Our customers run bulk gas and dry air mains in chip factories and need to know what each branch uses. I want us to build an inline thermal gas mass flowmeter for DN100 pipe, about 2,000 a year. Gases are dry air, nitrogen, argon and CO2. It should read 15 to 2,500 normal m³/h within 2%, at up to 16 bar (proof test 24) and gas from -30 to 180 °C, with no rubber touching the gas. If anything inside the sensor leaks, gas must not reach the electronics. There are ten diameters of straight pipe ahead of it and five after.

It goes between companion flanges drilled to EN 1092-1 DN100 PN16, bored 100, each with a centring recess 140.5 across and 3 deep. Sites cut their own gaskets from 4 mm sheet. Keep it under 120 mm long between the flanges and under 10 kg in all, so one fitter can hang it. There is 450 mm from the pipe's centreline to the cable tray above, and that has to include the room to take the sensor out, because it gets wiped once a year with the meter body left in the line.

It sits indoors or under a roof at -10 to 40 °C, IP65. It needs a local display, settable on the spot, that turns at least 75 degrees each way from facing squarely across the pipe. Supply is 24 V DC, 15 W at most; outputs are 4-20 mA, pulse and RS485. Give it two M20 x 1.5 entries, one used at a time, for cable of 6 to 8.5 mm. The site electrician must be able to wire it without uncovering our electronics. We have turning, milling, sheet cutting, welding and board assembly, and the usual outside suppliers for castings, forgings, mouldings, pressings, springs, plating and paint.

**Design reasoning**

**What the pipe asks for**

- Pressure: 24 bar at proof.
- Drag: worst with hot CO2 near atmospheric pressure. 2,500 normal m³/h through 7,854 mm² is 88 m/s at 0 °C and 147 m/s at 180 °C. At 1.19 kg/m³ that is 12.9 kPa.
- Heat: the head is warmest with gas at 180 °C and air at 40 °C, 140 K apart.

**Design decisions**

1. **A plain ring, clamped between the flanges.** A flanged spool is the alternative. Two 20 mm DN100 flanges weigh about 9 kg and their tube 1.5 kg, over the limit before any sensor is added. The ring is 304, 140 outside, 100 bore and 108 long. It enters each recess with 0.25 mm of play all round, so the bores line up. It also passes inside the M16 studs, whose inner edges lie on 164. A groove 3 deep in each face holds the 4 mm gasket. The thinnest wall is the 3.5 mm land inside that groove: 2.4 MPa × 50 / 3.5 = 34 MPa at proof.

2. **The sensor lifts out as a cartridge.** Welding the probe into the ring would save a joint, but each yearly wipe would then mean taking the ring out. Instead the probe hangs from a 55 mm square plate on a flat milled 65 mm above the axis, held by four M6 screws. A dowel 22.5 mm off centre lets it in one way only, with the guard's windows along the flow.

3. **Graphite seals the plate.** An O-ring would be easier to close, but rubber is barred from the gas. A 3 mm graphite ring is pressed into a 2 mm groove until the plate stops on metal. That takes about 6 kN, an estimate still to be tested. Pressure adds 2.4 MPa × 990 mm² = 2.4 kN, so each screw carries about 2.1 kN, or 104 MPa. The same load bends the plate. One 6 mm thick would see 4,200 N × 10 mm / 198 mm³ = 212 MPa, before any help from the stem welded into it. That is past the yield of 304, about 210, and far past the 130 or so that is left with gas at 180 °C. The plate is therefore 10 mm thick: 4,200 N × 10 mm / 550 mm³ = 76 MPa. This lifts the screw heads level with the top studs, so the screws stand 40 mm apart, which leaves 1.4 mm between head and stud.

4. **One measuring point, at the middle of the bore.** The straight pipe given should spare an averaging row of sensors; whether one point holds 2% ten diameters behind a bend is to be tested. Two 316L sheaths, 4 mm across, stand side by side to the flow. One holds a heated platinum element and the other a reference. The elements lie from 2.5 mm below the axis to 7.5 mm above it.

5. **Constant temperature difference, not constant power.** The heater is expected to need 0.3 to 2.7 W over the range to stay about 30 K above the gas. Fixed at 2.7 W, it would run some 270 K hot at the lowest flow. The circuit caps it at 3.3 W, under the element's 3.5 W rating.

6. **Copper between element and sheath.** Taking cement at 1 W/m K, a 3 mm bore filled with cement round a 1.5 mm element would lose about 36 K at 3.3 W, more than the whole measuring difference. A copper sleeve leaves two thin films of cement and a loss of about 6 K.

7. **A probe 18 mm across, with an open guard.** Rod and guard are 18 x 14 tube, passing an 18.5 hole. Drag on the 82 mm in the stream, taken as solid, is 12.9 kPa × 1.2 × 1,476 mm² = 23 N. At the rod's weld, 56 mm away, that gives 3.5 MPa. Vortices are the greater threat: they shed at about 0.2 × 147 / 0.018 = 1,630 Hz, and the tube, 97 mm long on a rigid root, rings at about 1,650 Hz. Rod and guard must be made stiffer or shorter, and their fatigue worked out, before release.

8. **Ninety millimetres of stem keep the head cool.** The stem is 22 mm across with a 12 mm bore. It can conduct at most 16 W/m K × 267 mm² × 140 K / 90 mm = 6.6 W. With 10 W of electronics, and about 0.7 W/K shed from the head's surface, the head runs some 24 K above the air. A stem 40 mm long would let in about 15 W and make that some 36 K, or 76 °C in air at 40 °C, beyond the 70 °C that LCDs are commonly rated for. The 64 °C reached with 90 mm is only 6 K inside that, and leaves out the display's own rise above the casting and the warm air off the pipe; both have yet to be worked out. A separate wall-mounted head would stay cooler, but adds a sensor cable at every site.

9. **A second barrier in the neck.** The welds are the first barrier. Above them the leads pass through a cone of epoxy in the coupling, 15 mm wide below and 12 above, so leaking gas wedges it tighter. At proof it carries 424 N.

10. **The head turns on a plain spigot.** A threaded neck would creep up and down as it turned, and could be unscrewed. Here the head stands on a collar, a pin in a slot stops it a quarter turn each way, and a cone-point screw under a dovetail draws it down and locks it. An O-ring squeezed 20% lies inboard of both pin and screw.

11. **Two chambers back to back.** The electrician opens only the rear cover. A 3.5 mm wall separates the field terminals from the electronics, and the wires through it are potted. Both covers screw down to a shoulder on M95 x 1.5 threads, over O-rings squeezed 18%. The display and three keys sit behind a 78 x 6 toughened glass.

**How each family is made**

- Ring: turned from hollow bar, then milled and passivated. Its blind screw holes stop 3.8 mm short of the bore.
- Plate: laser-cut, then machined on the sealing face.
- Stem, coupling, plug and sheaths: turned from bar, with spigots or sockets that locate each weld.
- Rod and guard: sawn from seamless tube.
- Housing and both covers: die cast in A380, which at 2,000 a year repays the dies. They need draft, even walls and machining stock on threads; powder coat is masked off the threads.
- Bezel moulded in ABS; faceplate die-cut from polycarbonate film.
- Gland screw, window retaining ring and copper sleeves: turned.
- Gland bush and window channel: moulded in EPDM. Nameplate and the discs that the epoxy is poured on: laser-cut.
- Bought: platinum elements, graphite ring, O-rings, glass, LCD, keys, stopping plug, pins, screws, washers and standoffs.

**Order of assembly**

1. Weld the sheaths into the plug. Cement the elements into their copper sleeves and these into the sheaths, and test them while the plug is open.
2. Weld on guard and rod; pot the rod.
3. Weld stem to plate and coupling to stem. Thread the leads through, weld the probe in true to the dowel hole, and pot the neck.
4. Pot the terminal wires into the bare housing's wall.
5. Fit dowel, graphite ring and probe to the ring; tighten the four screws crosswise; pressure test.
6. Fit neck O-ring and head, drive in the stop pin and tighten the set screw.
7. Fit earth screw, terminal board, main board, display, bezel and faceplate.
8. Calibrate, then fit the glazed display cover, rear cover, gland, plug and nameplate.

**Check against the brief**

| Target | Verdict |
|---|---|
| 15 to 2,500 normal m³/h within 2% | to be tested on the calibration bench in each of the four gases; the probe's resonance at full flow is open |
| 16 bar, proof 24 | stem plate at 76 MPa and ring at 34 MPa at proof, both under yield; to be tested on every meter |
| Gas -30 to 180 °C, surroundings -10 to 40 °C | casting about 64 °C, display not shown; head temperature to be worked out, then tested |
| No rubber in the gas | met in the meter: steel and graphite only; the site chooses its gaskets |
| Leak kept from the electronics | epoxy cone; to be tested at 24 bar |
| Fits the flanges | met: 140 in a 140.5 recess, inside studs on 164 |
| Under 120 mm between the flanges | met, 108 |
| Under 10 kg | met, about 8 |
| 450 mm above the centreline | met: 295 standing, 397 with the probe lifted clear of the ring, 437 clear of the flanges |
| Sensor out, body left in line | met, with the limits below |
| Local display, settable on the spot | met; the keys are reached by unscrewing the display cover |
| Display turns 75° each way | met, 90° |
| 24 V, 15 W; three outputs | designed for 10 W; to be tested |
| Two M20 entries, cable 6 to 8.5 mm | met; grip to be tested |
| IP65 | to be tested |
| Wiring apart from the electronics | met for the measuring circuit; the fuse and surge protection sit with the terminals |

Trade-offs I accept:

- Lifting the probe means venting the line, taking out the two top studs and fitting a new graphite ring.
- Deposits on the sheaths shift the reading between wipes. By how much isn't known, so 2% over a full year stays open: the buyer must be asked what the gas carries, and whether wiping more often would do.
- The display cannot face the far side of the pipe.
- On plain raised-face flanges nothing centres the ring. It would drop about 13 mm onto its studs and not seal.
- Only the pulse output is isolated.
- The neck lock should slip at an estimated 13 to 16 N m, about 120 N sideways at the end of the display cover, so nobody should hold on to the head.

design.py (build123d, millimetres) builds the pieces and their assembly, and ends with product, the parts list, where each made piece names the folder of its shop programs. Its other words: bodies: what moves as one, the first standing still; joins: how the copies of a body hold; joints: a tree, each at 0 in the pose drawn; after: joints that move first; holds_by: the pair that keeps a setting, or hand, or load; flexible: thin and springy; stops: copies that meet at the end of a range; order: each copy with the way it comes from, and how far; show: about six seconds of the product at work; stands: false if it is held, hung or bolted down; mounted: what a wall, door or bench holds; comes_out: pulls right out; along: threaded on before the wire is fixed; in_place: wound, tied or threaded where it sits; yearly: how many are made in a year; spec: the ratings, loads, sizes and flows of such a product; harnesses: wires and cables with their ends, holds and runs, cut to length. Part 1 of 2:

FILE: design.py
"""Inline thermal gas mass flowmeter: DN100 wafer body, probe on a stem, two-chamber transmitter head."""
from functools import cache
from math import cos, hypot, radians, sin, tan

from build123d import *


# Body: clamped between the pipe's two companion flanges, drilled to EN 1092-1 DN100 PN16 (eight M16 studs on 180) and bored 100;
# a recess 140.5 x 3 in each centres it, which a plain raised face would not
BODY_D, BORE_D, BODY_L, BODY_EDGE = 140, 100, 108, 0.5
GASKET_OD, GASKET_ID, GASKET_DEPTH = 131, 107, 3
SEAT_H = 65  # flat for the stem plate, above the pipe's axis
PROBE_HOLE = 18.5
SEAL_OD, SEAL_ID, SEAL_DEPTH = 35.5, 29.5, 2  # groove that shuts in the stem's graphite ring
BEAD_D, BEAD_DEPTH = 26, 4  # room for the welds under the plate
DOWEL_D, DOWEL_L = 3, 10  # spring pins
DOWEL_Y, DOWEL_OUT, DOWEL_PLAY = 22.5, 3, 0.6  # one in the seat lets the probe in one way only
BOLT_D, BOLT_L, BOLT_PITCH, BOLT_HOLE, WASHER_T = 6, 20, 40, 6.6, 1.6  # the pitch keeps the heads clear of the top studs
BOLT_TAP = (BOLT_D, 1, 10.5, 13.5)  # tapped holes: thread, pitch, depth tapped, depth drilled

# Stem
PLATE_W, PLATE_T, PLATE_R, PLATE_PLAY = 55, 10, 3, 0.4
FOOT_D, FOOT_H, FLARE_R = 44, 7, 6
STEM_D, STEM_L, STEM_BORE = 22, 90, 12  # length from the plate to the coupling
SOCKET_L, WELD_PLAY = 4, 0.1  # welded sockets
HEX_AF, HEX_H = 32, 14.5
NECK_GAP, FINE_PITCH = 2.5, 1.5
NECK_POT_D, NECK_POT_H, LEAD_BUNDLE_D = 15, 12, 2.2  # second pressure barrier: a cone of epoxy that gas would wedge tighter
DAM_T, DAM_GRIP = 2, 0.2  # rubber discs that epoxy is poured on

# Swivel: the head stands on the coupling's collar; heights from the neck's face
COLLAR_D, NECK_BORE, NECK_BORE_L, NECK_PLAY = 28, 24, 12, 0.06
NOSE_BORE, NOSE_BORE_L, NOSE_L, NOSE_PLAY = 23, 21, 17, 0.15
NECK_RING, NECK_GROOVE_D, NECK_GROOVE_W, NECK_GROOVE_Z = (20, 1.5), 20.6, 2, 13.5  # O-ring inboard of screw and pin
SET_D, SET_PITCH, SET_L, SET_TIP, SET_Z = 4, 0.7, 12, 1, 4
DOVETAIL_D, DOVETAIL_Z = 20.5, 2  # the set screw's cone bears on its 45 degree flank and draws the head down
STOP_Z, STOP_TIP_R, STOP_FLOOR_R, STOP_W = 8.3, 9.8, 9.3, 3.3  # the stop pin runs in a slot half way round
STOP_CUTTER, STOP_SWEEP, STOP_END_D = 12, 74, 3.2  # the slot's cutter runs out in the two drilled holes that end it

# Probe: heights from the pipe's axis
PROBE_D, PROBE_BORE = 18, 14
GUARD_END, WINDOW_W, WINDOW_L, WINDOW_RIM = -32, 12, 40, 4
PLUG_Z, PLUG_COLLAR, PLUG_SPIGOT, PLUG_WAY, PLUG_MOUTH = 16, 3, 2, 3.2, 4.5
SHEATH_D, SHEATH_BORE, SHEATH_L, SHEATH_DEPTH, SHEATH_X, SHEATH_MOUTH = 4, 3, 25, 23, 3.5, 3.4
SPACER_D, SPACER_L, SPACER_BORE, SPACER_DEPTH, SPACER_FLAT = 2.9, 10, 1.6, 8.5, 1.2
RTD_D, RTD_L = 1.5, 10
PROBE_POT_H, LEAD_WAYS = 12, (1.9, 1.5)

# Head: its own z runs along the barrel toward the display, y up, x with the flow
HEAD_Z, HEAD_D, SHOULDER = 310, 101, 19
DRAFT, CORE_DRAFT, STOCK, BLEND_R = 1.5, 3, 0.5, 1
COVER_THREAD, COVER_PITCH, SPIGOT_L, CHAMBER_D = 95, FINE_PITCH, 16, 88
GROOVE_D, GROOVE_W, COVER_RING = 91.4, 3.15, (91, 2.5)  # cover O-ring
WALL_REAR, WALL_FRONT = 13, 16.5  # wall between the chambers
TUNNEL_W, TUNNEL_TOP, TUNNEL_END, TUNNEL_WALL, TUNNEL_FLOOR_D = 30, -26, -14, 3, 82.5  # leads from the neck to the front chamber
PAD_L, PAD_W, PAD_TOP = 83, 34, 53.5
POCKET_L, POCKET_W, POCKET_DEPTH, TROUGH_L, TROUGH_W, TROUGH_DEPTH = 72, 30, 6.5, 13, 4, 16  # coring under the nameplate
ENTRY_Y, ENTRY_D, ENTRY_FACE = 37, 31.5, 53
ENTRY_TAP = (20, FINE_PITCH, 13, 18)  # cable entries M20 x 1.5, EN 60423
CABLE_WAY_D, CABLE_WAY_END, ENTRY_WALL = 14, 17, 3
NECK_W, NECK_END, LUG_W, LUG_END = 35, -58, 16, -25
LUG_CORE_X, LUG_CORE_W, LUG_CORE_DEPTH, NECK_CORE_D = -20.3, 4.8, 15.5, 5
BOSS_D, BOSS_REAR, BOSS_FRONT = 8, 9, 20.5
POST_TAP, POST_L, POST_R = (3, 0.5, 7, 8.5), 30, 35
FRONT_POSTS = [(POST_R * cos(radians(a)), POST_R * sin(radians(a))) for a in (90, 215, 325)]  # uneven, so boards fit one way
REAR_POSTS = [(-30, 0), (30, 0), (0, -16)]
EARTH_AT, EARTH_D, EARTH_TAP, EARTH_WASHER_T, EARTH_LOCK_T = (-23, 19), 8, (4, 0.7, 8.5, 11), 0.8, 1.2
RIM_AT, RIM_D, RIM_BORE, RIM_FLOOR, RIM_TOP = (23, 19), 15, 10, 9, 5  # potted feedthrough
FEED_HOLE, LINK_BUNDLE_D = 4, 3.2

# Covers: lengths from the mouth
COVER_DRAFT, COVER_TURN = 1, -7
SEAL_BORE, SEAL_BORE_L, RELIEF_FROM, RELIEF_W = 95.5, 5, 16.5, 4
LEAD_IN_D, LEAD_IN_L = 97, 1.5  # opens wider than the fitted O-ring, whose groove lies beyond it
COVER_ROOM_D = 92
GRIPS, GRIP_W = 12, 13
REAR_L, REAR_WALL, REAR_EDGE, REAR_GRIP_L, REAR_GRIP_R = 34, 4, 2, 11, 48.8
FRONT_L, BAND_L, CONE_D, NOSE_D, NOSE_EDGE = 93, 35, 98, 93.5, 3.5
FLUTE_FROM, FLUTE_R = 31, 47.3
VIEW_D, LIP_T = 64, 5
GLASS_D, GLASS_T, GLASS_SEAT_D = 78, 6, 82
PANE_SEAL_D, PANE_SEAL_BORE, PANE_SEAL_T, PANE_GAP = 81.5, 70, 2, 1.7  # with room to spread in its seat
RING_THREAD, RING_PITCH, RING_BORE, RING_T, RING_EDGE = 85, 1, 66, 6, 0.7  # it seats on a shoulder, which sets the squeeze
RING_HOLE, RING_HOLE_R, RING_HOLE_DEPTH = 3.2, 38, 3.5  # for a pin spanner
LIP_Z = FRONT_L - LIP_T
GLASS_Z = LIP_Z - PANE_GAP - GLASS_T
RING_Z = GLASS_Z - PANE_GAP - RING_T
LEDGE_Z, RING_SEAT_Z, RING_RELIEF_Z = RING_Z - 1, RING_Z + RING_T, RING_Z + RING_T - 2

# Entry fittings and nameplate
GLAND_AF, GLAND_HEAD, GLAND_L, GLAND_BORE, GLAND_OUT, GLAND_NECK_D, GLAND_NECK_L = 22, 6.5, 15, 9.5, 7.5, 17.7, 2.65
GLAND_WASHER_T, BUSH_D, BUSH_BORE, BUSH_L, BUSH_SKIN = 1, 18.5, 8.5, 11, 1
STOPPER_D, STOPPER_H, STOPPER_L = 29, 5, 10
LABEL_L, LABEL_W, LABEL_T, LABEL_R, PIN_D, PIN_L, PIN_HOLE, PIN_DEPTH = 81, 32, 0.6, 1.5, 2, 4, 2.4, 5
LABEL_PINS = [(x, y) for x in (-38.5, 38.5) for y in (-13.5, 13.5)]

# Boards and display
BOARD_D, BOARD_T, BOARD_HOLE, TERMINAL_EDGE = 80, 1.6, 3.2, 10
NOTCH_ANGLES, NOTCH_R, NOTCH_W = (38, 270), 34, 10  # ways for the harnesses past the main board
LCD_W, LCD_H, LCD_T, LCD_Y, SCREEN_W, SCREEN_H = 40, 32, 4.5, 2, 36, 26
LCD_PINS = [((i - 3.5) * 2.54, LCD_Y + 14.5) for i in range(8)]
KEYS, KEY_H, KEY_HOLE, KEY_TRAVEL = [(x, -20.5) for x in (-12, 0, 12)], 8, 4.6, 0.25
BEZEL_H, BEZEL_WALL, WELL_D, FACE_D, FACE_T = 6.5, 1.5, 6.4, 63, 0.25

PIPE_Z = BODY_D / 2
SEAT_Z = PIPE_Z + SEAT_H
COUPLING_Z = SEAT_Z + PLATE_T + STEM_L
ROD_Z = PIPE_Z + PLUG_Z + PLUG_COLLAR
ROD_L = SEAT_Z + SOCKET_L - ROD_Z
PROBE_POT_Z = ROD_Z + PLUG_SPIGOT
SPACER_Z = ROD_Z - SHEATH_DEPTH + SPACER_L
COLLAR_Z = HEX_H + NECK_GAP
GROOVE_Z = SHOULDER + LEAD_IN_L
MAIN_Z = BOSS_FRONT + POST_L
DISPLAY_Z = MAIN_Z + BOARD_T + POST_L
PANEL_Z = DISPLAY_Z + BOARD_T
TERMINAL_Z = BOSS_REAR - POST_L
UP, DOWN = (Align.CENTER, Align.CENTER, Align.MIN), (Align.CENTER, Align.CENTER, Align.MAX)
NECK_FACE = Plane((0, NECK_END, 0), x_dir=(1, 0, 0), z_dir=(0, -1, 0))
PAD_FACE = Plane((0, PAD_TOP, 0), x_dir=(1, 0, 0), z_dir=(0, 1, 0))
ENTRY_FACES = [Plane((side * ENTRY_FACE, ENTRY_Y, 0), x_dir=(0, 1, 0), z_dir=(side, 0, 0)) for side in (-1, 1)]
LUG_FACE = Plane((LUG_END, NECK_END + SET_Z, 0), x_dir=(0, 1, 0), z_dir=(-1, 0, 0))
STOP_FACE = Plane((NECK_W / 2, NECK_END + STOP_Z, 0), x_dir=(0, 1, 0), z_dir=(1, 0, 0))


def lean(length, angle):
    return length * tan(radians(angle))


def point(d):
    """Length of a 118 degree drill's point."""
    return lean(d / 2, 31)


def section(*corners):
    """Half section of a round piece from corners (diameter, z), or (diameter, z, radius) where rounded."""
    with BuildSketch(Plane.XZ, mode=Mode.PRIVATE) as half:
        with BuildLine():
            Polyline([(c[0] / 2, c[1]) for c in corners], close=True)
        make_face()
        for d, z, radius in (c for c in corners if len(c) == 3):
            fillet(half.vertices().sort_by_distance((d / 2, z, 0))[0], radius)
    return half.sketch


def ring(outside, inside, height):
    with BuildPart(mode=Mode.PRIVATE) as piece:
        Cylinder(outside / 2, height, align=UP)
        Hole(inside / 2)
    return piece.part


def drilled(d, depth):
    """The room of a blind drilled hole, down from z = 0."""
    with BuildPart(mode=Mode.PRIVATE) as hole:
        revolve(section((0, 0), (d, 0), (d, -depth), (0, -depth - point(d))))
    return hole.part


def tapped(d, pitch, tap_depth, depth, flat=False):
    """The room of a blind tapped hole, down from z = 0."""
    core = d - pitch
    with BuildPart(mode=Mode.PRIVATE) as hole:
        revolve(section((0, 0), (d, 0), (d, -tap_depth), (core, -tap_depth), (core, -depth), (0, -depth - (0 if flat else point(core)))))
    return hole.part


def hexagon(af, height):
    """A length of hexagon bar, its corners chamfered at 30 degrees."""
    drop = lean(0.1 * af, 30)
    with BuildPart(mode=Mode.PRIVATE) as bar:
        with BuildSketch():
            RegularPolygon(af / 2, 6, major_radius=False)
        extrude(amount=height)
        revolve(section((0, 0), (af - 0.5, 0), (1.2 * af - 0.5, drop), (1.2 * af - 0.5, height - drop), (af - 0.5, height), (0, height)), mode=Mode.INTERSECT)
    return bar.part


def flutes(count, start, floor):
    """Grip flutes round a cover, over a floor of corners (diameter, z)."""
    with BuildPart(mode=Mode.PRIVATE) as flute:
        revolve(section(*floor, (HEAD_D + 4, floor[-1][1]), (HEAD_D + 4, floor[0][1])))
        with BuildSketch(Plane.XY.offset(floor[0][1] - 1)):
            with Locations((-HEAD_D / 2, 0)):
                Rectangle(16, GRIP_W)
        extrude(amount=floor[-1][1] - floor[0][1] + 2, taper=-COVER_DRAFT, mode=Mode.INTERSECT)
    return [Rot(0, 0, start + i * 360 / count) * flute.part for i in range(count)]


def make_body():
    end = BODY_L / 2
    seat = Plane((0, SEAT_H, 0), x_dir=(1, 0, 0), z_dir=(0, 1, 0))
    with BuildPart() as body:
        Cylinder(BODY_D / 2, BODY_L, rotation=(0, 0, -90))
        Hole(BORE_D / 2)
        chamfer(body.edges().filter_by(GeomType.CIRCLE), BODY_EDGE)
        with Locations((0, 0, -end), (0, 0, end - GASKET_DEPTH)):
            add(ring(GASKET_OD, GASKET_ID, GASKET_DEPTH), mode=Mode.SUBTRACT)
        with Locations(seat):
            Box(BODY_D, PLATE_W + PLATE_PLAY, BODY_D / 2, align=UP, mode=Mode.SUBTRACT)
            with Locations((0, 0, -SEAL_DEPTH)):
                add(ring(SEAL_OD, SEAL_ID, SEAL_DEPTH), mode=Mode.SUBTRACT)
            with Locations((0, DOWEL_Y)):
                add(drilled(DOWEL_D, DOWEL_L - DOWEL_OUT), mode=Mode.SUBTRACT)
            Cylinder(BEAD_D / 2, BEAD_DEPTH, align=DOWN, mode=Mode.SUBTRACT)
            Cylinder(PROBE_HOLE / 2, SEAT_H, align=DOWN, mode=Mode.SUBTRACT)
            with GridLocations(BOLT_PITCH, BOLT_PITCH, 2, 2):
                add(tapped(*BOLT_TAP), mode=Mode.SUBTRACT)
    return body.part


def make_stem_plate():
    with BuildPart() as plate:
        with BuildSketch():
            RectangleRounded(PLATE_W, PLATE_W, PLATE_R)
        extrude(amount=PLATE_T)
        Hole(STEM_D / 2)
        with GridLocations(BOLT_PITCH, BOLT_PITCH, 2, 2):
            Hole(BOLT_HOLE / 2)
        with Locations(Location((0, DOWEL_Y, 0), (180, 0, 0))):
            add(drilled(DOWEL_D + DOWEL_PLAY, DOWEL_OUT + DOWEL_PLAY), mode=Mode.SUBTRACT)
    return plate.part


def make_stem():
    spigot, top = STEM_D - WELD_PLAY, STEM_L + SOCKET_L
    with BuildPart() as stem:
        revolve(section((0, -PLATE_T), (spigot, -PLATE_T), (spigot, 0), (FOOT_D, 0), (FOOT_D, FOOT_H, 1), (STEM_D, FOOT_H, FLARE_R),
                        (STEM_D, STEM_L), (PROBE_D - WELD_PLAY, STEM_L), (PROBE_D - WELD_PLAY, top), (0, top)))
        Hole(STEM_BORE / 2)
        with Locations((0, 0, -PLATE_T)):
            Cylinder((PROBE_D + WELD_PLAY) / 2, SOCKET_L, align=UP, mode=Mode.SUBTRACT)  # takes the rod's tube as drawn
    return stem.part


def make_coupling():
    spigot, nose = NECK_BORE - NECK_PLAY, NOSE_BORE - NOSE_PLAY
    swivel = [(0, -NECK_GAP), (COLLAR_D, -NECK_GAP), (COLLAR_D, 0), (spigot, 0), (spigot, DOVETAIL_Z), (DOVETAIL_D, DOVETAIL_Z), (DOVETAIL_D, SET_Z),
              (spigot, SET_Z + (spigot - DOVETAIL_D) / 2), (spigot, NECK_BORE_L - 0.5), (nose, NECK_BORE_L), (nose, NOSE_L), (0, NOSE_L)]
    with BuildPart() as coupling:
        add(hexagon(HEX_AF, HEX_H))
        revolve(section(*[(d, COLLAR_Z + z) for d, z in swivel]))
        with Locations((0, 0, COLLAR_Z + NECK_GROOVE_Z)):
            add(ring(NECK_BORE, NECK_GROOVE_D, NECK_GROOVE_W), mode=Mode.SUBTRACT)
        with BuildSketch(Plane.XY.offset(COLLAR_Z + STOP_Z)):
            with BuildLine(mode=Mode.PRIVATE) as way:
                CenterArc((0, 0), STOP_FLOOR_R + STOP_CUTTER / 2, 90 - STOP_SWEEP, 2 * STOP_SWEEP)
            SlotArc(way.edge(), STOP_CUTTER)
        extrude(amount=STOP_W / 2, both=True, mode=Mode.SUBTRACT)
        with PolarLocations(NECK_BORE / 2, 2), Locations(Location((0, 0, COLLAR_Z + STOP_Z), (0, 90, 0))):
            add(drilled(STOP_END_D, NECK_BORE / 2 - STOP_FLOOR_R), mode=Mode.SUBTRACT)
        Hole(STEM_BORE / 2)
        chamfer(coupling.edges().group_by(Axis.Z)[-1], 0.6)
        Cylinder(PROBE_D / 2, SOCKET_L + 0.5, align=UP, mode=Mode.SUBTRACT)
        with Locations((0, 0, SOCKET_L)):
            Cone(NECK_POT_D / 2, STEM_BORE / 2, NECK_POT_H, align=UP, mode=Mode.SUBTRACT)
    return coupling.part


def make_neck_potting():
    with BuildPart() as potting:
        Cone(NECK_POT_D / 2, STEM_BORE / 2, NECK_POT_H, align=UP)
        Hole(LEAD_BUNDLE_D / 2)  # the epoxy closes round each lead
    return potting.part


def make_neck_dam():
    return ring(STEM_BORE + DAM_GRIP, LEAD_BUNDLE_D, DAM_T)


def make_probe_rod():
    return ring(PROBE_D, PROBE_BORE, ROD_L)


def make_sensor_plug():
    with BuildPart() as plug:
        Cylinder(PROBE_D / 2, PLUG_COLLAR, align=UP)
        with Locations((0, 0, -PLUG_SPIGOT)):
            Cylinder(PROBE_BORE / 2 - WELD_PLAY, PLUG_COLLAR + 2 * PLUG_SPIGOT, align=UP)
        with Locations((-SHEATH_X, 0), (SHEATH_X, 0)):
            with Locations(Location((0, 0, -PLUG_SPIGOT), (180, 0, 0))):  # each sheath bottoms in its socket
                add(drilled(SHEATH_D + WELD_PLAY, PLUG_SPIGOT + PLUG_COLLAR), mode=Mode.SUBTRACT)
            with Locations((0, 0, PLUG_COLLAR + PLUG_SPIGOT)):
                CounterSinkHole(PLUG_WAY / 2, PLUG_MOUTH / 2, counter_sink_angle=90)
    return plug.part


def make_guard():
    with BuildPart() as guard:
        add(ring(PROBE_D, PROBE_BORE, PLUG_Z - GUARD_END))
        with BuildSketch(Plane.XZ):
            with Locations((0, WINDOW_RIM + WINDOW_L / 2)):
                SlotOverall(WINDOW_L, WINDOW_W, rotation=90)
        extrude(amount=PROBE_D, both=True, mode=Mode.SUBTRACT)
    return guard.part


def make_sheath():
    with BuildPart() as sheath:
        revolve(section((SHEATH_D, 0), (SHEATH_D, -SHEATH_L, 1.5), (0, -SHEATH_L), (0, -SHEATH_DEPTH - point(SHEATH_BORE)),
                        (SHEATH_BORE, -SHEATH_DEPTH), (SHEATH_BORE, (SHEATH_BORE - SHEATH_MOUTH) / 2), (SHEATH_MOUTH, 0)))
    return sheath.part


def make_heat_spacer():
    with BuildPart() as spacer:
        revolve(section((SPACER_D, 0), (SPACER_D, -SPACER_L), (0, -SPACER_L - point(SPACER_D)), (0, -SPACER_DEPTH - point(SPACER_BORE)),
                        (SPACER_BORE, -SPACER_DEPTH), (SPACER_BORE, 0)))
        split(bisect_by=Plane.YZ.offset(SPACER_FLAT), keep=Keep.BOTTOM)  # air and spare cement pass along the flat
    return spacer.part


def make_probe_potting():
    with BuildPart() as potting:
        Cylinder(PROBE_BORE / 2, PROBE_POT_H, align=UP)
        for x, way in zip((-SHEATH_X, SHEATH_X), LEAD_WAYS):
            with Locations((x, 0)):
                Hole(way / 2)  # the cement closes round each lead
    return potting.part


def tunnel(wall):
    """The tunnel over the neck, grown by a wall."""
    with BuildPart(mode=Mode.PRIVATE) as way:
        with BuildSketch(Plane.XY.offset(WALL_FRONT)):
            with Locations((0, TUNNEL_TOP + wall)):
                RectangleRounded(TUNNEL_W + 2 * wall, HEAD_D / 2, 5 + wall, align=(Align.CENTER, Align.MAX))
        extrude(amount=TUNNEL_END - wall - WALL_FRONT, taper=2)
        fillet(way.edges().group_by(Axis.Z)[0], 1 + wall / 2)
    return way.part


@cache
def chambers():
    """The cast rooms of the housing: terminal chamber, electronics chamber."""
    mouth = SHOULDER + SPIGOT_L + STOCK
    rear_d, front_d = CHAMBER_D - 2 * lean(mouth + WALL_REAR, DRAFT), CHAMBER_D - 2 * lean(mouth - WALL_FRONT, 2)
    with BuildPart() as rear:
        revolve(section((0, -mouth), (CHAMBER_D, -mouth), (rear_d, WALL_REAR, 1.5), (0, WALL_REAR)))
        add(tunnel(TUNNEL_WALL), mode=Mode.SUBTRACT)
        for places, d, top in ((FRONT_POSTS + REAR_POSTS, BOSS_D, BOSS_REAR), ([EARTH_AT], EARTH_D, RIM_TOP), ([RIM_AT], RIM_D, RIM_TOP)):
            with Locations([(x, y, top) for x, y in places]):
                Cone(d / 2, d / 2 + lean(WALL_REAR - top, CORE_DRAFT), WALL_REAR - top, align=UP, mode=Mode.SUBTRACT)
        fillet(rear.edges().group_by(Axis.Z)[-1].filter_by(lambda e: e.is_closed), 0.8)
        with Locations((*RIM_AT, RIM_TOP)):
            Cone(RIM_BORE / 2, RIM_FLOOR / 2, WALL_REAR - RIM_TOP, align=UP)
    with BuildPart() as front:
        revolve(section((0, WALL_FRONT), (TUNNEL_FLOOR_D, WALL_FRONT), (TUNNEL_FLOOR_D - 2 * lean(WALL_FRONT - TUNNEL_END, 2), TUNNEL_END), (0, TUNNEL_END)))
        add(tunnel(0), mode=Mode.INTERSECT)
        revolve(section((0, mouth), (CHAMBER_D, mouth), (front_d, WALL_FRONT, 0.5), (0, WALL_FRONT)))
        for places, d in ((FRONT_POSTS + REAR_POSTS, BOSS_D), ([EARTH_AT], EARTH_D)):
            with Locations([(x, y, WALL_FRONT) for x, y in places]):
                Cone(d / 2 + lean(BOSS_FRONT - WALL_FRONT, CORE_DRAFT), d / 2, BOSS_FRONT - WALL_FRONT, align=UP, mode=Mode.SUBTRACT)
        fillet(front.edges().filter_by_position(Axis.Z, WALL_FRONT - 0.1, WALL_FRONT + 0.1).filter_by(lambda e: e.is_closed), 0.8)
    return rear.part, front.part


@cache
def side_cores():
    """What the die's four slides leave hollow: both entries, the neck, the pockets under the nameplate and round the neck."""
    seat, way = ENTRY_TAP[3] - STOCK, ENTRY_FACE - CABLE_WAY_END
    entry_d, neck_d, neck_l = ENTRY_TAP[0] - FINE_PITCH - STOCK, NOSE_BORE, 23
    with BuildPart() as entry:
        revolve(section((0, STOCK), (entry_d, STOCK), (entry_d - 2 * lean(seat, 2), -seat), (CABLE_WAY_D, -seat),
                        (CABLE_WAY_D - 2 * lean(way - seat, 2.5), -way), (0, -way)))
    with BuildPart() as neck:
        revolve(section((0, STOCK), (neck_d, STOCK), (neck_d - 2 * lean(neck_l, 2), -neck_l), (0, -neck_l)))
    with BuildPart() as roof:  # the wall that stays over the end of each entry
        Cylinder(BUSH_D / 2 + ENTRY_WALL, ENTRY_TAP[3], align=UP)
        fillet(roof.edges().sort_by(Axis.Z)[0], ENTRY_WALL)
    with BuildPart() as pocket:
        with BuildSketch():
            RectangleRounded(POCKET_L, POCKET_W, 3)
        extrude(amount=-POCKET_DEPTH, taper=5)
        fillet(pocket.edges().group_by(Axis.Z)[0], 0.5)
        with PolarLocations(ENTRY_FACE - ENTRY_TAP[3] - ENTRY_WALL, 2), Locations(Location((0, 0, ENTRY_Y - PAD_TOP), (0, 90, 0))):
            add(roof.part, mode=Mode.SUBTRACT)
        with BuildSketch(Plane.XY.offset(-POCKET_DEPTH)):
            with GridLocations(POCKET_L - TROUGH_L - 2.5, POCKET_W - TROUGH_W - 2.5, 2, 2):
                SlotOverall(TROUGH_L, TROUGH_W)
        extrude(amount=-TROUGH_DEPTH, taper=2.5)
        with Locations((0, 0, -PAD_TOP)):
            Cylinder(CHAMBER_D / 2 + 2, PAD_W, rotation=(90, 0, 0), mode=Mode.SUBTRACT)
    with BuildPart() as lug:
        with BuildSketch(Plane.XY.offset(2 * STOCK)):
            with Locations((LUG_CORE_X, 0)):
                RectangleRounded(LUG_CORE_W, LUG_W - 5, 1.8)
            with GridLocations(NECK_W - 9.5, NECK_W - 11, 2, 2):
                Circle(NECK_CORE_D / 2)
        extrude(amount=-LUG_CORE_DEPTH, taper=CORE_DRAFT)
        fillet(lug.edges().group_by(Axis.Z)[0], 0.8)
    return [*(face * entry.part for face in ENTRY_FACES), NECK_FACE * neck.part, PAD_FACE * pocket.part, NECK_FACE * lug.part]


def drafted_block(left, right, bottom, top, width):
    """A block with round corners that narrows both ways from the die's parting."""
    with BuildPart(mode=Mode.PRIVATE) as block:
        with BuildSketch():
            with Locations((left, bottom)):
                Rectangle(right - left, top - bottom, align=Align.MIN)
        extrude(amount=width / 2, both=True, taper=DRAFT)
        fillet(block.edges().filter_by(lambda e: abs((e % 0).Y) > 0.9 and abs(e.center().Z) > 1), 2)
    return block.part


@cache
def housing_outside():
    """The housing as cast, solid; the die parts at z = 0."""
    shoulder, spigot, face = SHOULDER + STOCK, COVER_THREAD + STOCK, ENTRY_FACE + STOCK
    half = [(HEAD_D - 2 * lean(shoulder, DRAFT), shoulder), (spigot + 2 * lean(SPIGOT_L, DRAFT), shoulder), (spigot, shoulder + SPIGOT_L), (0, shoulder + SPIGOT_L)]
    entries = ENTRY_FACES[1].offset(-ENTRY_FACE)

    def on_barrel(edge):
        return abs(hypot((edge @ 0.5).X, (edge @ 0.5).Y) - HEAD_D / 2) < 0.6

    with BuildPart() as outside:
        revolve(section(*[(d, -z) for d, z in reversed(half)], (HEAD_D, 0, 50), *half))
        revolve(entries * section((0, face), (ENTRY_D, face, 2.5), (ENTRY_D, -face, 2.5), (0, -face)), Axis(entries.origin, entries.z_dir))
        fillet(outside.edges(Select.NEW).filter_by(on_barrel), BLEND_R)
        bottom = NECK_END - 2 * STOCK
        add(drafted_block(-NECK_W / 2, NECK_W / 2, bottom, 0, NECK_W) + drafted_block(LUG_END, 0, bottom, 0, LUG_W))
        fillet(outside.edges(Select.NEW).filter_by(on_barrel), BLEND_R)
        add(drafted_block(-PAD_L / 2, PAD_L / 2, PAD_TOP / 2, PAD_TOP + 1, PAD_W))
        split(bisect_by=PAD_FACE, keep=Keep.BOTTOM)
    return outside.part


@cache
def housing_casting():
    with BuildPart() as casting:
        add(housing_outside())
        for room in (*chambers(), *side_cores()):
            add(room, mode=Mode.SUBTRACT)
    return casting.part


def make_housing():
    end, wide = SHOULDER + SPIGOT_L, HEAD_D + 2
    spigot = section((wide, SHOULDER - 0.6), (HEAD_D - 0.8, SHOULDER - 0.6), (HEAD_D - 2, SHOULDER), (COVER_THREAD, SHOULDER), (COVER_THREAD, GROOVE_Z),
                     (GROOVE_D, GROOVE_Z), (GROOVE_D, GROOVE_Z + GROOVE_W), (COVER_THREAD, GROOVE_Z + GROOVE_W),
                     (COVER_THREAD, end - 1.5), (COVER_THREAD - 3, end), (0, end), (0, end + 1), (wide, end + 1))
    neck = section((0, 1), (2 * NECK_W, 1), (2 * NECK_W, 0), (NECK_BORE + 0.6, 0), (NECK_BORE, -lean(0.3, 60)), (NECK_BORE, -NECK_BORE_L),
                   (NOSE_BORE, -NECK_BORE_L - lean(NECK_BORE - NOSE_BORE, 60) / 2), (NOSE_BORE, -NOSE_BORE_L), (0, -NOSE_BORE_L))
    with BuildPart() as housing:
        add(housing_casting())
        revolve(spigot, mode=Mode.SUBTRACT)
        revolve(spigot.mirror(Plane.XY), mode=Mode.SUBTRACT)
        with Locations(*ENTRY_FACES):
            Cylinder(ENTRY_D / 2, 1, align=UP, mode=Mode.SUBTRACT)
            add(tapped(*ENTRY_TAP, flat=True), mode=Mode.SUBTRACT)
        revolve(NECK_FACE * neck, Axis.Y, mode=Mode.SUBTRACT)
        with Locations(LUG_FACE):
            Hole(SET_D / 2, depth=-LUG_END)
        with Locations(STOP_FACE):
            Hole(DOWEL_D / 2, depth=NECK_W / 2)
        with Locations(PAD_FACE), Locations(LABEL_PINS):
            add(drilled(PIN_D, PIN_DEPTH), mode=Mode.SUBTRACT)
        with Locations([(x, y, BOSS_FRONT) for x, y in FRONT_POSTS], [Location((x, y, BOSS_REAR), (180, 0, 0)) for x, y in REAR_POSTS]):
            add(tapped(*POST_TAP), mode=Mode.SUBTRACT)
        with Locations(Location((*EARTH_AT, RIM_TOP), (180, 0, 0))):
            add(tapped(*EARTH_TAP), mode=Mode.SUBTRACT)
        with Locations((*RIM_AT, WALL_FRONT)):
            Hole(FEED_HOLE / 2, depth=WALL_FRONT - RIM_TOP)
    return housing.part


def cover_mouth():
    """What is turned out of both covers: face, O-ring bore, thread and its relief."""
    relief = RELIEF_FROM + RELIEF_W
    return section((0, -1), (HEAD_D + 1, -1), (HEAD_D + 1, 1), (HEAD_D - 1, 0), (LEAD_IN_D, 0), (SEAL_BORE, LEAD_IN_L), (SEAL_BORE, SEAL_BORE_L),
                   (COVER_THREAD, SEAL_BORE_L + 0.25), (COVER_THREAD, RELIEF_FROM), (SEAL_BORE, RELIEF_FROM), (SEAL_BORE, relief), (0, relief))


def rear_cover_casting():
    depth = REAR_L - REAR_WALL
    with BuildPart() as casting:
        revolve(section((COVER_ROOM_D, -STOCK), (HEAD_D, -STOCK), (HEAD_D - 2 * lean(REAR_L, COVER_DRAFT), REAR_L, REAR_EDGE), (0, REAR_L),
                        (0, depth), (COVER_ROOM_D - 2 * lean(depth, 2), depth, 3)))
        add(flutes(GRIPS, 0, [(2 * REAR_GRIP_R, REAR_L - REAR_GRIP_L), (2 * REAR_GRIP_R - 1.5, REAR_L + 1)]), mode=Mode.SUBTRACT)
    return casting.part


def make_rear_cover():
    with BuildPart() as cover:
        add(rear_cover_casting())
        revolve(cover_mouth(), mode=Mode.SUBTRACT)
    return cover.part


def display_cover_casting():
    seat = GLASS_SEAT_D - 3 * STOCK
    with BuildPart() as casting:
        revolve(section((COVER_ROOM_D, -STOCK), (HEAD_D, -STOCK), (HEAD_D - 2 * lean(BAND_L, COVER_DRAFT), BAND_L), (CONE_D, BAND_L), (NOSE_D, FRONT_L, NOSE_EDGE),
                        (VIEW_D + 2 * lean(LIP_T, 5), FRONT_L, 1.5), (VIEW_D, LIP_Z - STOCK), (seat, LIP_Z - STOCK, 1),
                        (seat + 2 * lean(LIP_Z - LEDGE_Z, 2), LEDGE_Z), (COVER_ROOM_D - 2 * lean(LEDGE_Z, DRAFT), LEDGE_Z, 1.5)))
        add(flutes(GRIPS // 2, 0, [(2 * FLUTE_R + 1, FLUTE_FROM), (2 * FLUTE_R - 0.5, FRONT_L)]), mode=Mode.SUBTRACT)
        add(flutes(GRIPS // 2, 360 / GRIPS, [(CONE_D + 0.3, FLUTE_FROM), (CONE_D, BAND_L)]), mode=Mode.SUBTRACT)
    return casting.part


def make_display_cover():
    with BuildPart() as cover:
        add(display_cover_casting())
        revolve(cover_mouth(), mode=Mode.SUBTRACT)
        revolve(section((0, LEDGE_Z - 1), (RING_THREAD, LEDGE_Z - 1), (RING_THREAD, RING_RELIEF_Z), (RING_THREAD + 0.5, RING_RELIEF_Z), (RING_THREAD + 0.5, RING_SEAT_Z),
                        (GLASS_SEAT_D, RING_SEAT_Z), (GLASS_SEAT_D, LIP_Z), (0, LIP_Z)), mode=Mode.SUBTRACT)
    return cover.part


def make_window_seal():
    with BuildPart() as seal:
        Cylinder(PANE_SEAL_D / 2, GLASS_T + 2 * PANE_SEAL_T)
        Hole(PANE_SEAL_BORE / 2)
        Cylinder(GLASS_D / 2, GLASS_T, mode=Mode.SUBTRACT)
    return seal.part


def make_retaining_ring():
    with BuildPart() as retainer:
        Cylinder(RING_THREAD / 2, RING_T, align=UP)
        chamfer(retainer.edges().sort_by(Axis.Z)[-1], RING_EDGE)
        Hole(RING_BORE / 2)
        with PolarLocations(RING_HOLE_R, 2), Locations(Rot(180, 0, 0)):
            add(drilled(RING_HOLE, RING_HOLE_DEPTH), mode=Mode.SUBTRACT)
    return retainer.part


def make_gland_screw():
    thread = ENTRY_TAP[0]
    with BuildPart() as screw:
        add(hexagon(GLAND_AF, GLAND_HEAD))
        revolve(section((0, 0), (GLAND_NECK_D, 0), (GLAND_NECK_D, -GLAND_NECK_L), (thread, -GLAND_NECK_L), (thread, -GLAND_L), (0, -GLAND_L)))
        chamfer(screw.edges().sort_by(Axis.Z)[0], 1)
        with Locations((0, 0, GLAND_HEAD)):
            CounterSinkHole(GLAND_BORE / 2, GLAND_BORE / 2 + 1, counter_sink_angle=90)
    return screw.part


def make_gland_bush():
    with BuildPart() as bush:
        Cylinder(BUSH_D / 2, BUSH_L, align=UP)
        with Locations((0, 0, BUSH_SKIN)):  # the skin keeps the entry tight until the cable pierces it
            Cylinder(BUSH_BORE / 2, BUSH_L, align=UP, mode=Mode.SUBTRACT)
    return bush.part


def make_nameplate():
    with BuildPart() as plate:
        with BuildSketch():
            RectangleRounded(LABEL_L, LABEL_W, LABEL_R)
        extrude(amount=LABEL_T)
        with Locations(LABEL_PINS):
            Hole(PIN_HOLE / 2)
    return plate.part


def make_wall_potting():
    with BuildPart() as potting:
        Cone(RIM_BORE / 2, RIM_FLOOR / 2, WALL_REAR - RIM_TOP, align=UP)
        split(bisect_by=Plane.XY.offset(WALL_REAR - RIM_TOP - DAM_T), keep=Keep.BOTTOM)
        Hole(LINK_BUNDLE_D / 2)  # the epoxy closes round each wire
    return potting.part


def make_wall_dam():
    return ring(RIM_FLOOR + 2 * DAM_GRIP, LINK_BUNDLE_D, DAM_T)


def make_terminal_board():
    with BuildPart() as board:
        Cylinder(BOARD_D / 2, BOARD_T, align=UP)
        split(bisect_by=Plane.XZ.offset(-TERMINAL_EDGE))
        with Locations(REAR_POSTS):
            Hole(BOARD_HOLE / 2)
    return board.part


def make_main_board():
    with BuildPart() as board:
        with BuildSketch():
            Circle(BOARD_D / 2)
            for angle in NOTCH_ANGLES:
                with PolarLocations(NOTCH_R + NOTCH_W / 2, 1, angle):
                    SlotCenterToCenter(NOTCH_W, NOTCH_W, mode=Mode.SUBTRACT)
        extrude(amount=BOARD_T)
        with Locations(FRONT_POSTS):
            Hole(BOARD_HOLE / 2)
    return board.part


def make_display_board():
    with BuildPart() as board:
        Cylinder(BOARD_D / 2, BOARD_T, align=UP)
        with Locations(FRONT_POSTS):
            Hole(BOARD_HOLE / 2)
        with Locations(LCD_PINS):
            Hole(0.5)
    return board.part


def make_bezel():
    inner = BOARD_D / 2 - BEZEL_WALL
    with BuildPart() as bezel:
        Cone(BOARD_D / 2 + 0.5, BOARD_D / 2 + 0.2, BEZEL_H, align=UP)
        Cone(inner + 0.3, inner, BEZEL_H - BEZEL_WALL, align=UP, mode=Mode.SUBTRACT)
        with Locations(FRONT_POSTS):  # wells for the screws
            Cone(WELL_D / 2 + BEZEL_WALL - 0.3, WELL_D / 2 + BEZEL_WALL, BEZEL_H, align=UP)
            Hole(BOARD_HOLE / 2 + 0.1)
            with Locations((0, 0, BEZEL_WALL)):
                Cone(WELL_D / 2, WELL_D / 2 + 0.2, BEZEL_H - BEZEL_WALL, align=UP, mode=Mode.SUBTRACT)
        extrude(panel_openings(), BEZEL_H, mode=Mode.SUBTRACT)
    return bezel.part


def panel_openings():
    with BuildSketch(mode=Mode.PRIVATE) as openings:
        with Locations((0, LCD_Y)):
            RectangleRounded(SCREEN_W, SCREEN_H, 1.5)
        with Locations(KEYS):
            Circle(KEY_HOLE / 2)
    return openings.sketch


def make_faceplate():
    with BuildPart() as film:
        Cylinder(FACE_D / 2, FACE_T, align=UP)
        extrude(panel_openings(), FACE_T, mode=Mode.SUBTRACT)
    return film.part


# Bought parts
def make_window():
    with BuildPart() as window:
        Cylinder(GLASS_D / 2, GLASS_T, align=UP)
    return window.part


def make_o_ring(bore, cord):
    with BuildPart() as seal:
        Torus((bore + cord) / 2, cord / 2)
    return seal.part


def make_socket_screw(d, length, head_d, head_h, key, tip):
    with BuildPart() as screw:
        Cylinder(d / 2, length, align=DOWN)
        if head_h:
            Cylinder(head_d / 2, head_h, align=UP)
            chamfer(screw.edges().sort_by(Axis.Z)[-1], 0.5)
        chamfer(screw.edges().sort_by(Axis.Z)[0], (d - tip) / 2)
        with BuildSketch(Plane.XY.offset(head_h)):
            RegularPolygon(key / 2, 6, major_radius=False)
        extrude(amount=-3.2, mode=Mode.SUBTRACT)
    return screw.part


def make_pan_screw(d, length, head_d, head_h):
    with BuildPart() as screw:
        revolve(section((0, -length), (d, -length), (d, 0), (head_d, 0), (head_d, head_h, head_h / 2), (0, head_h)))
        with BuildSketch(Plane.XY.offset(head_h)):
            Rectangle(d, d / 4)
            Rectangle(d / 4, d)
        extrude(amount=-d / 2, mode=Mode.SUBTRACT)
    return screw.part


def make_spring_pin():
    with BuildPart() as pin:
        Cylinder(DOWEL_D / 2, DOWEL_L, align=DOWN)  # as pressed into its hole; 3.4 across before
        chamfer(pin.edges().filter_by(GeomType.CIRCLE), 0.3)
        Hole(DOWEL_D / 2 - 0.6)
        Box(0.4, DOWEL_D, DOWEL_L, align=(Align.CENTER, Align.MAX, Align.MAX), mode=Mode.SUBTRACT)
    return pin.part


def make_spring_washer(outside, inside, height):
    with BuildPart() as washer:
        add(ring(outside, inside, height))  # pressed flat
        with Locations(Location(((outside + inside) / 4, 0, height / 2), (30, 0, 0))):
            Box(4, 0.3, 4, mode=Mode.SUBTRACT)
    return washer.part


def make_standoff():
    with BuildPart() as standoff:
        with BuildSketch():
            RegularPolygon(2.75, 6, major_radius=False)
        extrude(amount=POST_L)
        Cylinder(1.5, 6, align=DOWN)
        with Locations((0, 0, POST_L)):
            Hole(1.5, depth=6)
    return standoff.part


def make_drive_pin():
    with BuildPart() as pin:
        revolve(section((0, -PIN_L), (PIN_D + 0.08, -PIN_L), (PIN_D + 0.08, 0), (3.5, 0), (3.5, 1.2, 1.1), (0, 1.2)))
    return pin.part


def make_stopping_plug():
    thread = ENTRY_TAP[0]
    with BuildPart() as plug:
        revolve(section((0, -STOPPER_L), (thread, -STOPPER_L), (thread, 1.5), (25.4, 1.5), (25.4, 0), (STOPPER_D, 0), (STOPPER_D, STOPPER_H, 1), (0, STOPPER_H)))
        with BuildSketch(Plane.XY.offset(STOPPER_H)):
            RegularPolygon(5, 6, major_radius=False)
        extrude(amount=-7, mode=Mode.SUBTRACT)
    return plug.part


def make_rtd():
    with BuildPart() as element:
        Cylinder(RTD_D / 2, RTD_L, align=UP)
    return element.part


def make_lcd():
    with BuildPart() as lcd:
        with Locations((0, LCD_Y)):
            Box(LCD_W, LCD_H, LCD_T, align=UP)
        with Locations(LCD_PINS):
            Box(0.6, 0.6, 3, align=DOWN)
    return lcd.part


def make_key_switch():
    with BuildPart() as switch:
        Box(6, 6, 3.5, align=UP)
        with GridLocations(0, 4.5, 1, 2):
            Box(9, 0.7, 0.3, align=UP)
        with Locations((0, 0, 3.5)):
            Hole(1.85, depth=1.3)
    return switch.part


def make_key_button():
    with BuildPart() as button:
        revolve(section((0, 2.7), (3.5, 2.7), (3.5, KEY_H, 0.3), (0, KEY_H)))
    return button.part

HEAD = Plane.YZ.location * Pos(0, HEAD_Z, 0)
FRONT = HEAD * Pos(0, 0, SHOULDER) * Rot(0, 0, COVER_TURN)
REAR = HEAD * Pos(0, 0, -SHOULDER) * Rot(0, 0, COVER_TURN) * Rot(0, 180, 0)
TERMINALS = HEAD * Pos(0, 0, TERMINAL_Z) * Rot(0, 180, 0)
PANEL = HEAD * Pos(0, 0, PANEL_Z)
EARTH = HEAD * Pos(*EARTH_AT, RIM_TOP) * Rot(180, 0, 0)
GLAND, STOPPER = (HEAD * face.location for face in ENTRY_FACES)
BOLTS = [Pos(0, 0, SEAT_Z + PLATE_T) * place for place in GridLocations(BOLT_PITCH, BOLT_PITCH, 2, 2)]

if __name__ == "__main__":
    sheath, spacer, rtd, standoff, drive_pin = make_sheath(), make_heat_spacer(), make_rtd(), make_standoff(), make_drive_pin()
    bolt, washer = make_socket_screw(BOLT_D, BOLT_L, 10, 6, 5, 5), make_spring_washer(9.9, 6.1, WASHER_T)
    board_screw, bezel_screw = make_pan_screw(3, 6, 5.6, 2.4), make_pan_screw(3, 8, 5.6, 2.4)
    cover_seal, spring_pin, set_screw = make_o_ring(*COVER_RING), make_spring_pin(), make_socket_screw(SET_D, SET_L, 0, 0, 2, SET_TIP)
    switch, button = make_key_switch(), make_key_button()
    washer_z = GLAND_OUT - GLAND_L - GLAND_WASHER_T
    assembly = Compound(children=[
        Location((0, 0, PIPE_Z), (90, 0, 0)) * make_body(),  # Body-1
        Pos(0, 0, SEAT_Z - SEAL_DEPTH) * ring(SEAL_OD, SEAL_ID, SEAL_DEPTH),  # Stem seal-1
        Pos(0, DOWEL_Y, SEAT_Z + DOWEL_OUT) * spring_pin,  # Spring pin-1
        Pos(0, 0, SEAT_Z) * make_stem_plate(),  # Stem plate-1
        *[place * washer for place in BOLTS],  # Spring washer
        *[place * Pos(0, 0, WASHER_T) * bolt for place in BOLTS],  # Plate screw
        Pos(0, 0, SEAT_Z + PLATE_T) * make_stem(),  # Stem-1
        Pos(0, 0, COUPLING_Z) * make_coupling(),  # Coupling-1
        Pos(0, 0, ROD_Z) * make_probe_rod(),  # Probe rod-1
        Pos(0, 0, PIPE_Z + PLUG_Z) * make_sensor_plug(),  # Sensor plug-1
        Pos(0, 0, PIPE_Z + GUARD_END) * make_guard(),  # Guard-1
        *[Pos(x, 0, ROD_Z) * sheath for x in (-SHEATH_X, SHEATH_X)],  # Sheath
        *[Pos(x, 0, SPACER_Z) * spacer for x in (-SHEATH_X, SHEATH_X)],  # Heat spacer
        Pos(-SHEATH_X, 0, SPACER_Z - SPACER_DEPTH) * rtd,  # Heated RTD-1
        Pos(SHEATH_X, 0, SPACER_Z - SPACER_DEPTH) * rtd,  # Reference RTD-1
        Pos(0, 0, PROBE_POT_Z) * make_probe_potting(),  # Probe potting-1
        Pos(0, 0, COUPLING_Z + SOCKET_L - DAM_T) * make_neck_dam(),  # Neck dam-1
        Pos(0, 0, COUPLING_Z + SOCKET_L) * make_neck_potting(),  # Neck potting-1
        Pos(0, 0, COUPLING_Z + COLLAR_Z + NECK_GROOVE_Z + NECK_GROOVE_W / 2) * make_o_ring(*NECK_RING),  # Neck seal-1
        HEAD * make_housing(),  # Housing-1
        HEAD * LUG_FACE.location * Pos(0, 0, LUG_END + (DOVETAIL_D + SET_TIP) / 2 + SET_L) * set_screw,  # Neck set screw-1
        HEAD * STOP_FACE.location * Pos(0, 0, STOP_TIP_R + DOWEL_L - NECK_W / 2) * spring_pin,  # Spring pin-2
        HEAD * PAD_FACE.location * make_nameplate(),  # Nameplate-1
        *[HEAD * PAD_FACE.location * Pos(x, y, LABEL_T) * drive_pin for x, y in LABEL_PINS],  # Drive pin
        GLAND * Pos(0, 0, (washer_z - ENTRY_TAP[3] - BUSH_L) / 2) * make_gland_bush(),  # Gland bush-1
        GLAND * Pos(0, 0, washer_z) * ring(18, 12, GLAND_WASHER_T),  # Gland washer-1
        GLAND * Pos(0, 0, GLAND_OUT) * make_gland_screw(),  # Gland screw-1
        STOPPER * make_stopping_plug(),  # Stopping plug-1
        STOPPER * Pos(0, 0, 0.75) * make_o_ring(20, 2),  # Plug seal-1
        HEAD * Pos(*RIM_AT, WALL_REAR - DAM_T) * make_wall_dam(),  # Wall dam-1
        HEAD * Pos(*RIM_AT, RIM_TOP) * make_wall_potting(),  # Wall potting-1
        EARTH * ring(9, 4.3, EARTH_WASHER_T),  # Earth washer-1
        EARTH * Pos(0, 0, EARTH_WASHER_T) * make_spring_washer(7, 4.1, EARTH_LOCK_T),  # Earth lock washer-1
        EARTH * Pos(0, 0, EARTH_WASHER_T + EARTH_LOCK_T) * make_pan_screw(4, 8, 8, 3.1),  # Earth screw-1
        *[TERMINALS * Pos(x, y, -POST_L) * standoff for x, y in REAR_POSTS],  # Standoff
        *[HEAD * Pos(x, y, z - POST_L) * standoff for z in (MAIN_Z, DISPLAY_Z) for x, y in FRONT_POSTS],  # Standoff
        TERMINALS * make_terminal_board(),  # Terminal board-1
        *[TERMINALS * Pos(x, y, BOARD_T) * board_screw for x, y in REAR_POSTS],  # Board screw
        HEAD * Pos(0, 0, MAIN_Z) * make_main_board(),  # Main board-1
        HEAD * Pos(0, 0, DISPLAY_Z) * make_display_board(),  # Display board-1
        PANEL * make_lcd(),  # LCD-1
        *[PANEL * Pos(x, y) * switch for x, y in KEYS],  # Key switch
        *[PANEL * Pos(x, y) * button for x, y in KEYS],  # Key button
        PANEL * make_bezel(),  # Bezel-1
        *[PANEL * Pos(x, y, BEZEL_WALL) * bezel_screw for x, y in FRONT_POSTS],  # Bezel screw
        PANEL * Pos(0, 0, BEZEL_H) * make_faceplate(),  # Faceplate-1
        *[cover * Pos(0, 0, LEAD_IN_L + GROOVE_W / 2) * cover_seal for cover in (FRONT, REAR)],  # Cover seal
        FRONT * make_display_cover(),  # Display cover-1
        FRONT * Pos(0, 0, GLASS_Z + GLASS_T / 2) * make_window_seal(),  # Window seal-1
        FRONT * Pos(0, 0, GLASS_Z) * make_window(),  # Window-1
        FRONT * Pos(0, 0, RING_Z) * make_retaining_ring(),  # Retaining ring-1
        REAR * make_rear_cover(),  # Rear cover-1
    ])


def head(x, y, z):
    """A point of the head in the product's frame."""
    return [z, x, HEAD_Z + y]


def copies(name, first, last):
    return [f"{name}-{i}" for i in range(first, last + 1)]


def thread(male, d, pitch, start, end, face=Plane.XY):
    return {"male": male, "d": d, "pitch": pitch, "from": list(face.offset(start).origin), "to": list(face.offset(end).origin)}


def made(folder, material, finish, *threads):
    return {"folder": folder, "material": material, "finish": finish, **({"threads": list(threads)} if threads else {})}


def put(names, way, travel):
    return {"put": [names] if isinstance(names, str) else names, "from": way, "travel": travel}


ABOVE, BELOW, FORE, AFT, NEAR, FAR = [0, 0, 1], [0, 0, -1], [1, 0, 0], [-1, 0, 0], [0, -1, 0], [0, 1, 0]
STEEL, WETTED, BRIGHT, TEAL = "stainless steel 304", "stainless steel 316L", "stainless steel", "#12808a paint"
KEY_NAME = "tactile switch 6 x 6 x 8, surface mount, 1.6 N"
RTD_TOP = SPACER_Z - SPACER_DEPTH + RTD_L
SENSOR_LEADS = [("BRIDGE", "hot.1", "red", 0.45), ("BRIDGE", "ref.1", "white", 0.01), ("REF", "ref.2", "white", 0.01),  # the heated RTD has two sense leads
                ("KELVIN_P", "hot.2", "orange", 0.002), ("KELVIN_N", "hot.3", "blue", 0.002), ("HOT", "hot.4", "black", 0.45)]
LINK_NETS = ["+24V", "GND", "LOOP_P", "LOOP_N", "PULSE_C", "PULSE_E", "RS485_A", "RS485_B"]
PANEL_NETS = ["+3V3", "GND", "SCK", "MOSI", "LCD_RST", "LCD_DC", "LCD_CS", "KEY1", "KEY2", "KEY3"]
COLOURS = ["red", "black", "orange", "yellow", "green", "blue", "violet", "grey", "white", "brown"]

product = {
    "name": "Inline thermal gas mass flowmeter, DN100 wafer body",
    "yearly": 2000,
    "pieces": {
        "Body": made("body", STEEL, BRIGHT),
        "Stem plate": made("stem_plate", STEEL, BRIGHT),
        "Stem": made("stem", STEEL, BRIGHT),
        "Coupling": made("coupling", STEEL, BRIGHT),
        "Probe rod": made("probe_rod", WETTED, BRIGHT),
        "Sensor plug": made("sensor_plug", WETTED, BRIGHT),
        "Guard": made("guard", WETTED, BRIGHT),
        "Sheath": made("sheath", WETTED, BRIGHT),
        "Heat spacer": made("heat_spacer", "copper", "copper"),
        "Probe potting": made("probe_potting", "cement", "white ceramic"),
        "Neck dam": made("neck_dam", "silicone", "grey rubber"),
        "Neck potting": made("neck_potting", "cast epoxy", "black plastic"),
        "Housing": made("housing", "aluminium A380", TEAL,
                        *[thread(True, COVER_THREAD, COVER_PITCH, side * (GROOVE_Z + GROOVE_W), side * (SHOULDER + SPIGOT_L)) for side in (-1, 1)],
                        *[thread(False, *ENTRY_TAP[:2], 0, -ENTRY_TAP[2], face) for face in ENTRY_FACES]),
        "Display cover": made("display_cover", "aluminium A380", TEAL, thread(False, COVER_THREAD, COVER_PITCH, SEAL_BORE_L, RELIEF_FROM),
                              thread(False, RING_THREAD, RING_PITCH, LEDGE_Z, RING_RELIEF_Z)),
        "Rear cover": made("rear_cover", "aluminium A380", TEAL, thread(False, COVER_THREAD, COVER_PITCH, SEAL_BORE_L, RELIEF_FROM)),
        "Window seal": made("window_seal", "rubber EPDM", "black rubber"),
        "Retaining ring": made("retaining_ring", "aluminium 6061-T6", "aluminium", thread(True, RING_THREAD, RING_PITCH, 0, RING_T)),
        "Gland screw": made("gland_screw", "brass C360", "nickel", thread(True, *ENTRY_TAP[:2], -GLAND_NECK_L, -GLAND_L)),
        "Gland bush": made("gland_bush", "rubber EPDM", "black rubber"),
        "Nameplate": made("nameplate", STEEL, BRIGHT),
        "Wall dam": made("wall_dam", "silicone", "grey rubber"),
        "Wall potting": made("wall_potting", "cast epoxy", "black plastic"),
        "Terminal board": made("terminal_board", "FR4", "green plastic"),
        "Main board": made("main_board", "FR4", "green plastic"),
        "Display board": made("display_board", "FR4", "green plastic"),
        "Bezel": made("bezel", "ABS", "black plastic"),
        "Faceplate": made("faceplate", "PC", "#1457e0 plastic"),
        "Window": {"bought": "toughened sight glass disc 78 x 6, edges ground", "material": "glass", "finish": "clear", "grams": 72},
        "Stem seal": {"bought": "die-formed expanded graphite sealing ring 30 x 35 x 3, -200 to 450 C", "material": "expanded graphite",
                      "finish": "dark grey plastic", "grams": 0.9},  # drawn as pressed into its groove, by about 6 kN
        "Neck seal": {"bought": "ORING 20x1.5", "material": "rubber FKM"},  # fitted with silicone grease, which also fills the swivel
        "Cover seal": {"bought": "ORING 91x2.5", "material": "rubber NBR"},  # fitted with silicone grease, as are the covers' threads and the window seal
        "Plug seal": {"bought": "ORING 20x2", "material": "rubber NBR"},
        "Plate screw": {"bought": "ISO4762 M6x20", "material": STEEL, "finish": BRIGHT},
        "Spring washer": {"bought": "spring lock washer M6, DIN 7980, square section, 6.1 x 9.9 x 1.6", "material": "stainless spring steel 301", "finish": BRIGHT, "grams": 0.5},
        "Spring pin": {"bought": "slotted spring pin ISO 8752 3 x 10, heavy duty, stainless", "material": "stainless spring steel 301", "finish": BRIGHT, "grams": 0.3, "flexible": True},
        "Neck set screw": {"bought": "socket set screw M4 x 12, cone point, ISO 4027", "material": STEEL, "finish": BRIGHT, "grams": 0.9,
                           "threads": [thread(True, SET_D, SET_PITCH, 0, -SET_L)]},
        "Earth screw": {"bought": "ISO7045 M4x8", "material": STEEL, "finish": BRIGHT},
        "Earth washer": {"bought": "ISO7089 M4", "material": STEEL, "finish": BRIGHT},
        "Earth lock washer": {"bought": "spring lock washer M4, DIN 7980, square section, 4.1 x 7 x 1.2", "material": "stainless spring steel 301", "finish": BRIGHT, "grams": 0.2},
        "Board screw": {"bought": "ISO7045 M3x6", "material": STEEL, "finish": BRIGHT},
        "Bezel screw": {"bought": "ISO7045 M3x8", "material": STEEL, "finish": BRIGHT},
        "Drive pin": {"bought": "grooved pin 2 x 4, round head, stainless, ISO 8746", "material": STEEL, "finish": BRIGHT, "grams": 0.15},
        "Gland washer": {"bought": "shim ring 12 x 18 x 1, stainless, DIN 988", "material": STEEL, "finish": BRIGHT, "grams": 1.1},
        "Standoff": {"bought": "brass hexagon standoff M3 x 30, male-female", "material": "brass", "finish": "brass", "grams": 6.7,
                     "threads": [thread(True, 3, 0.5, 0, -6), thread(False, 3, 0.5, POST_L, POST_L - 6)]},
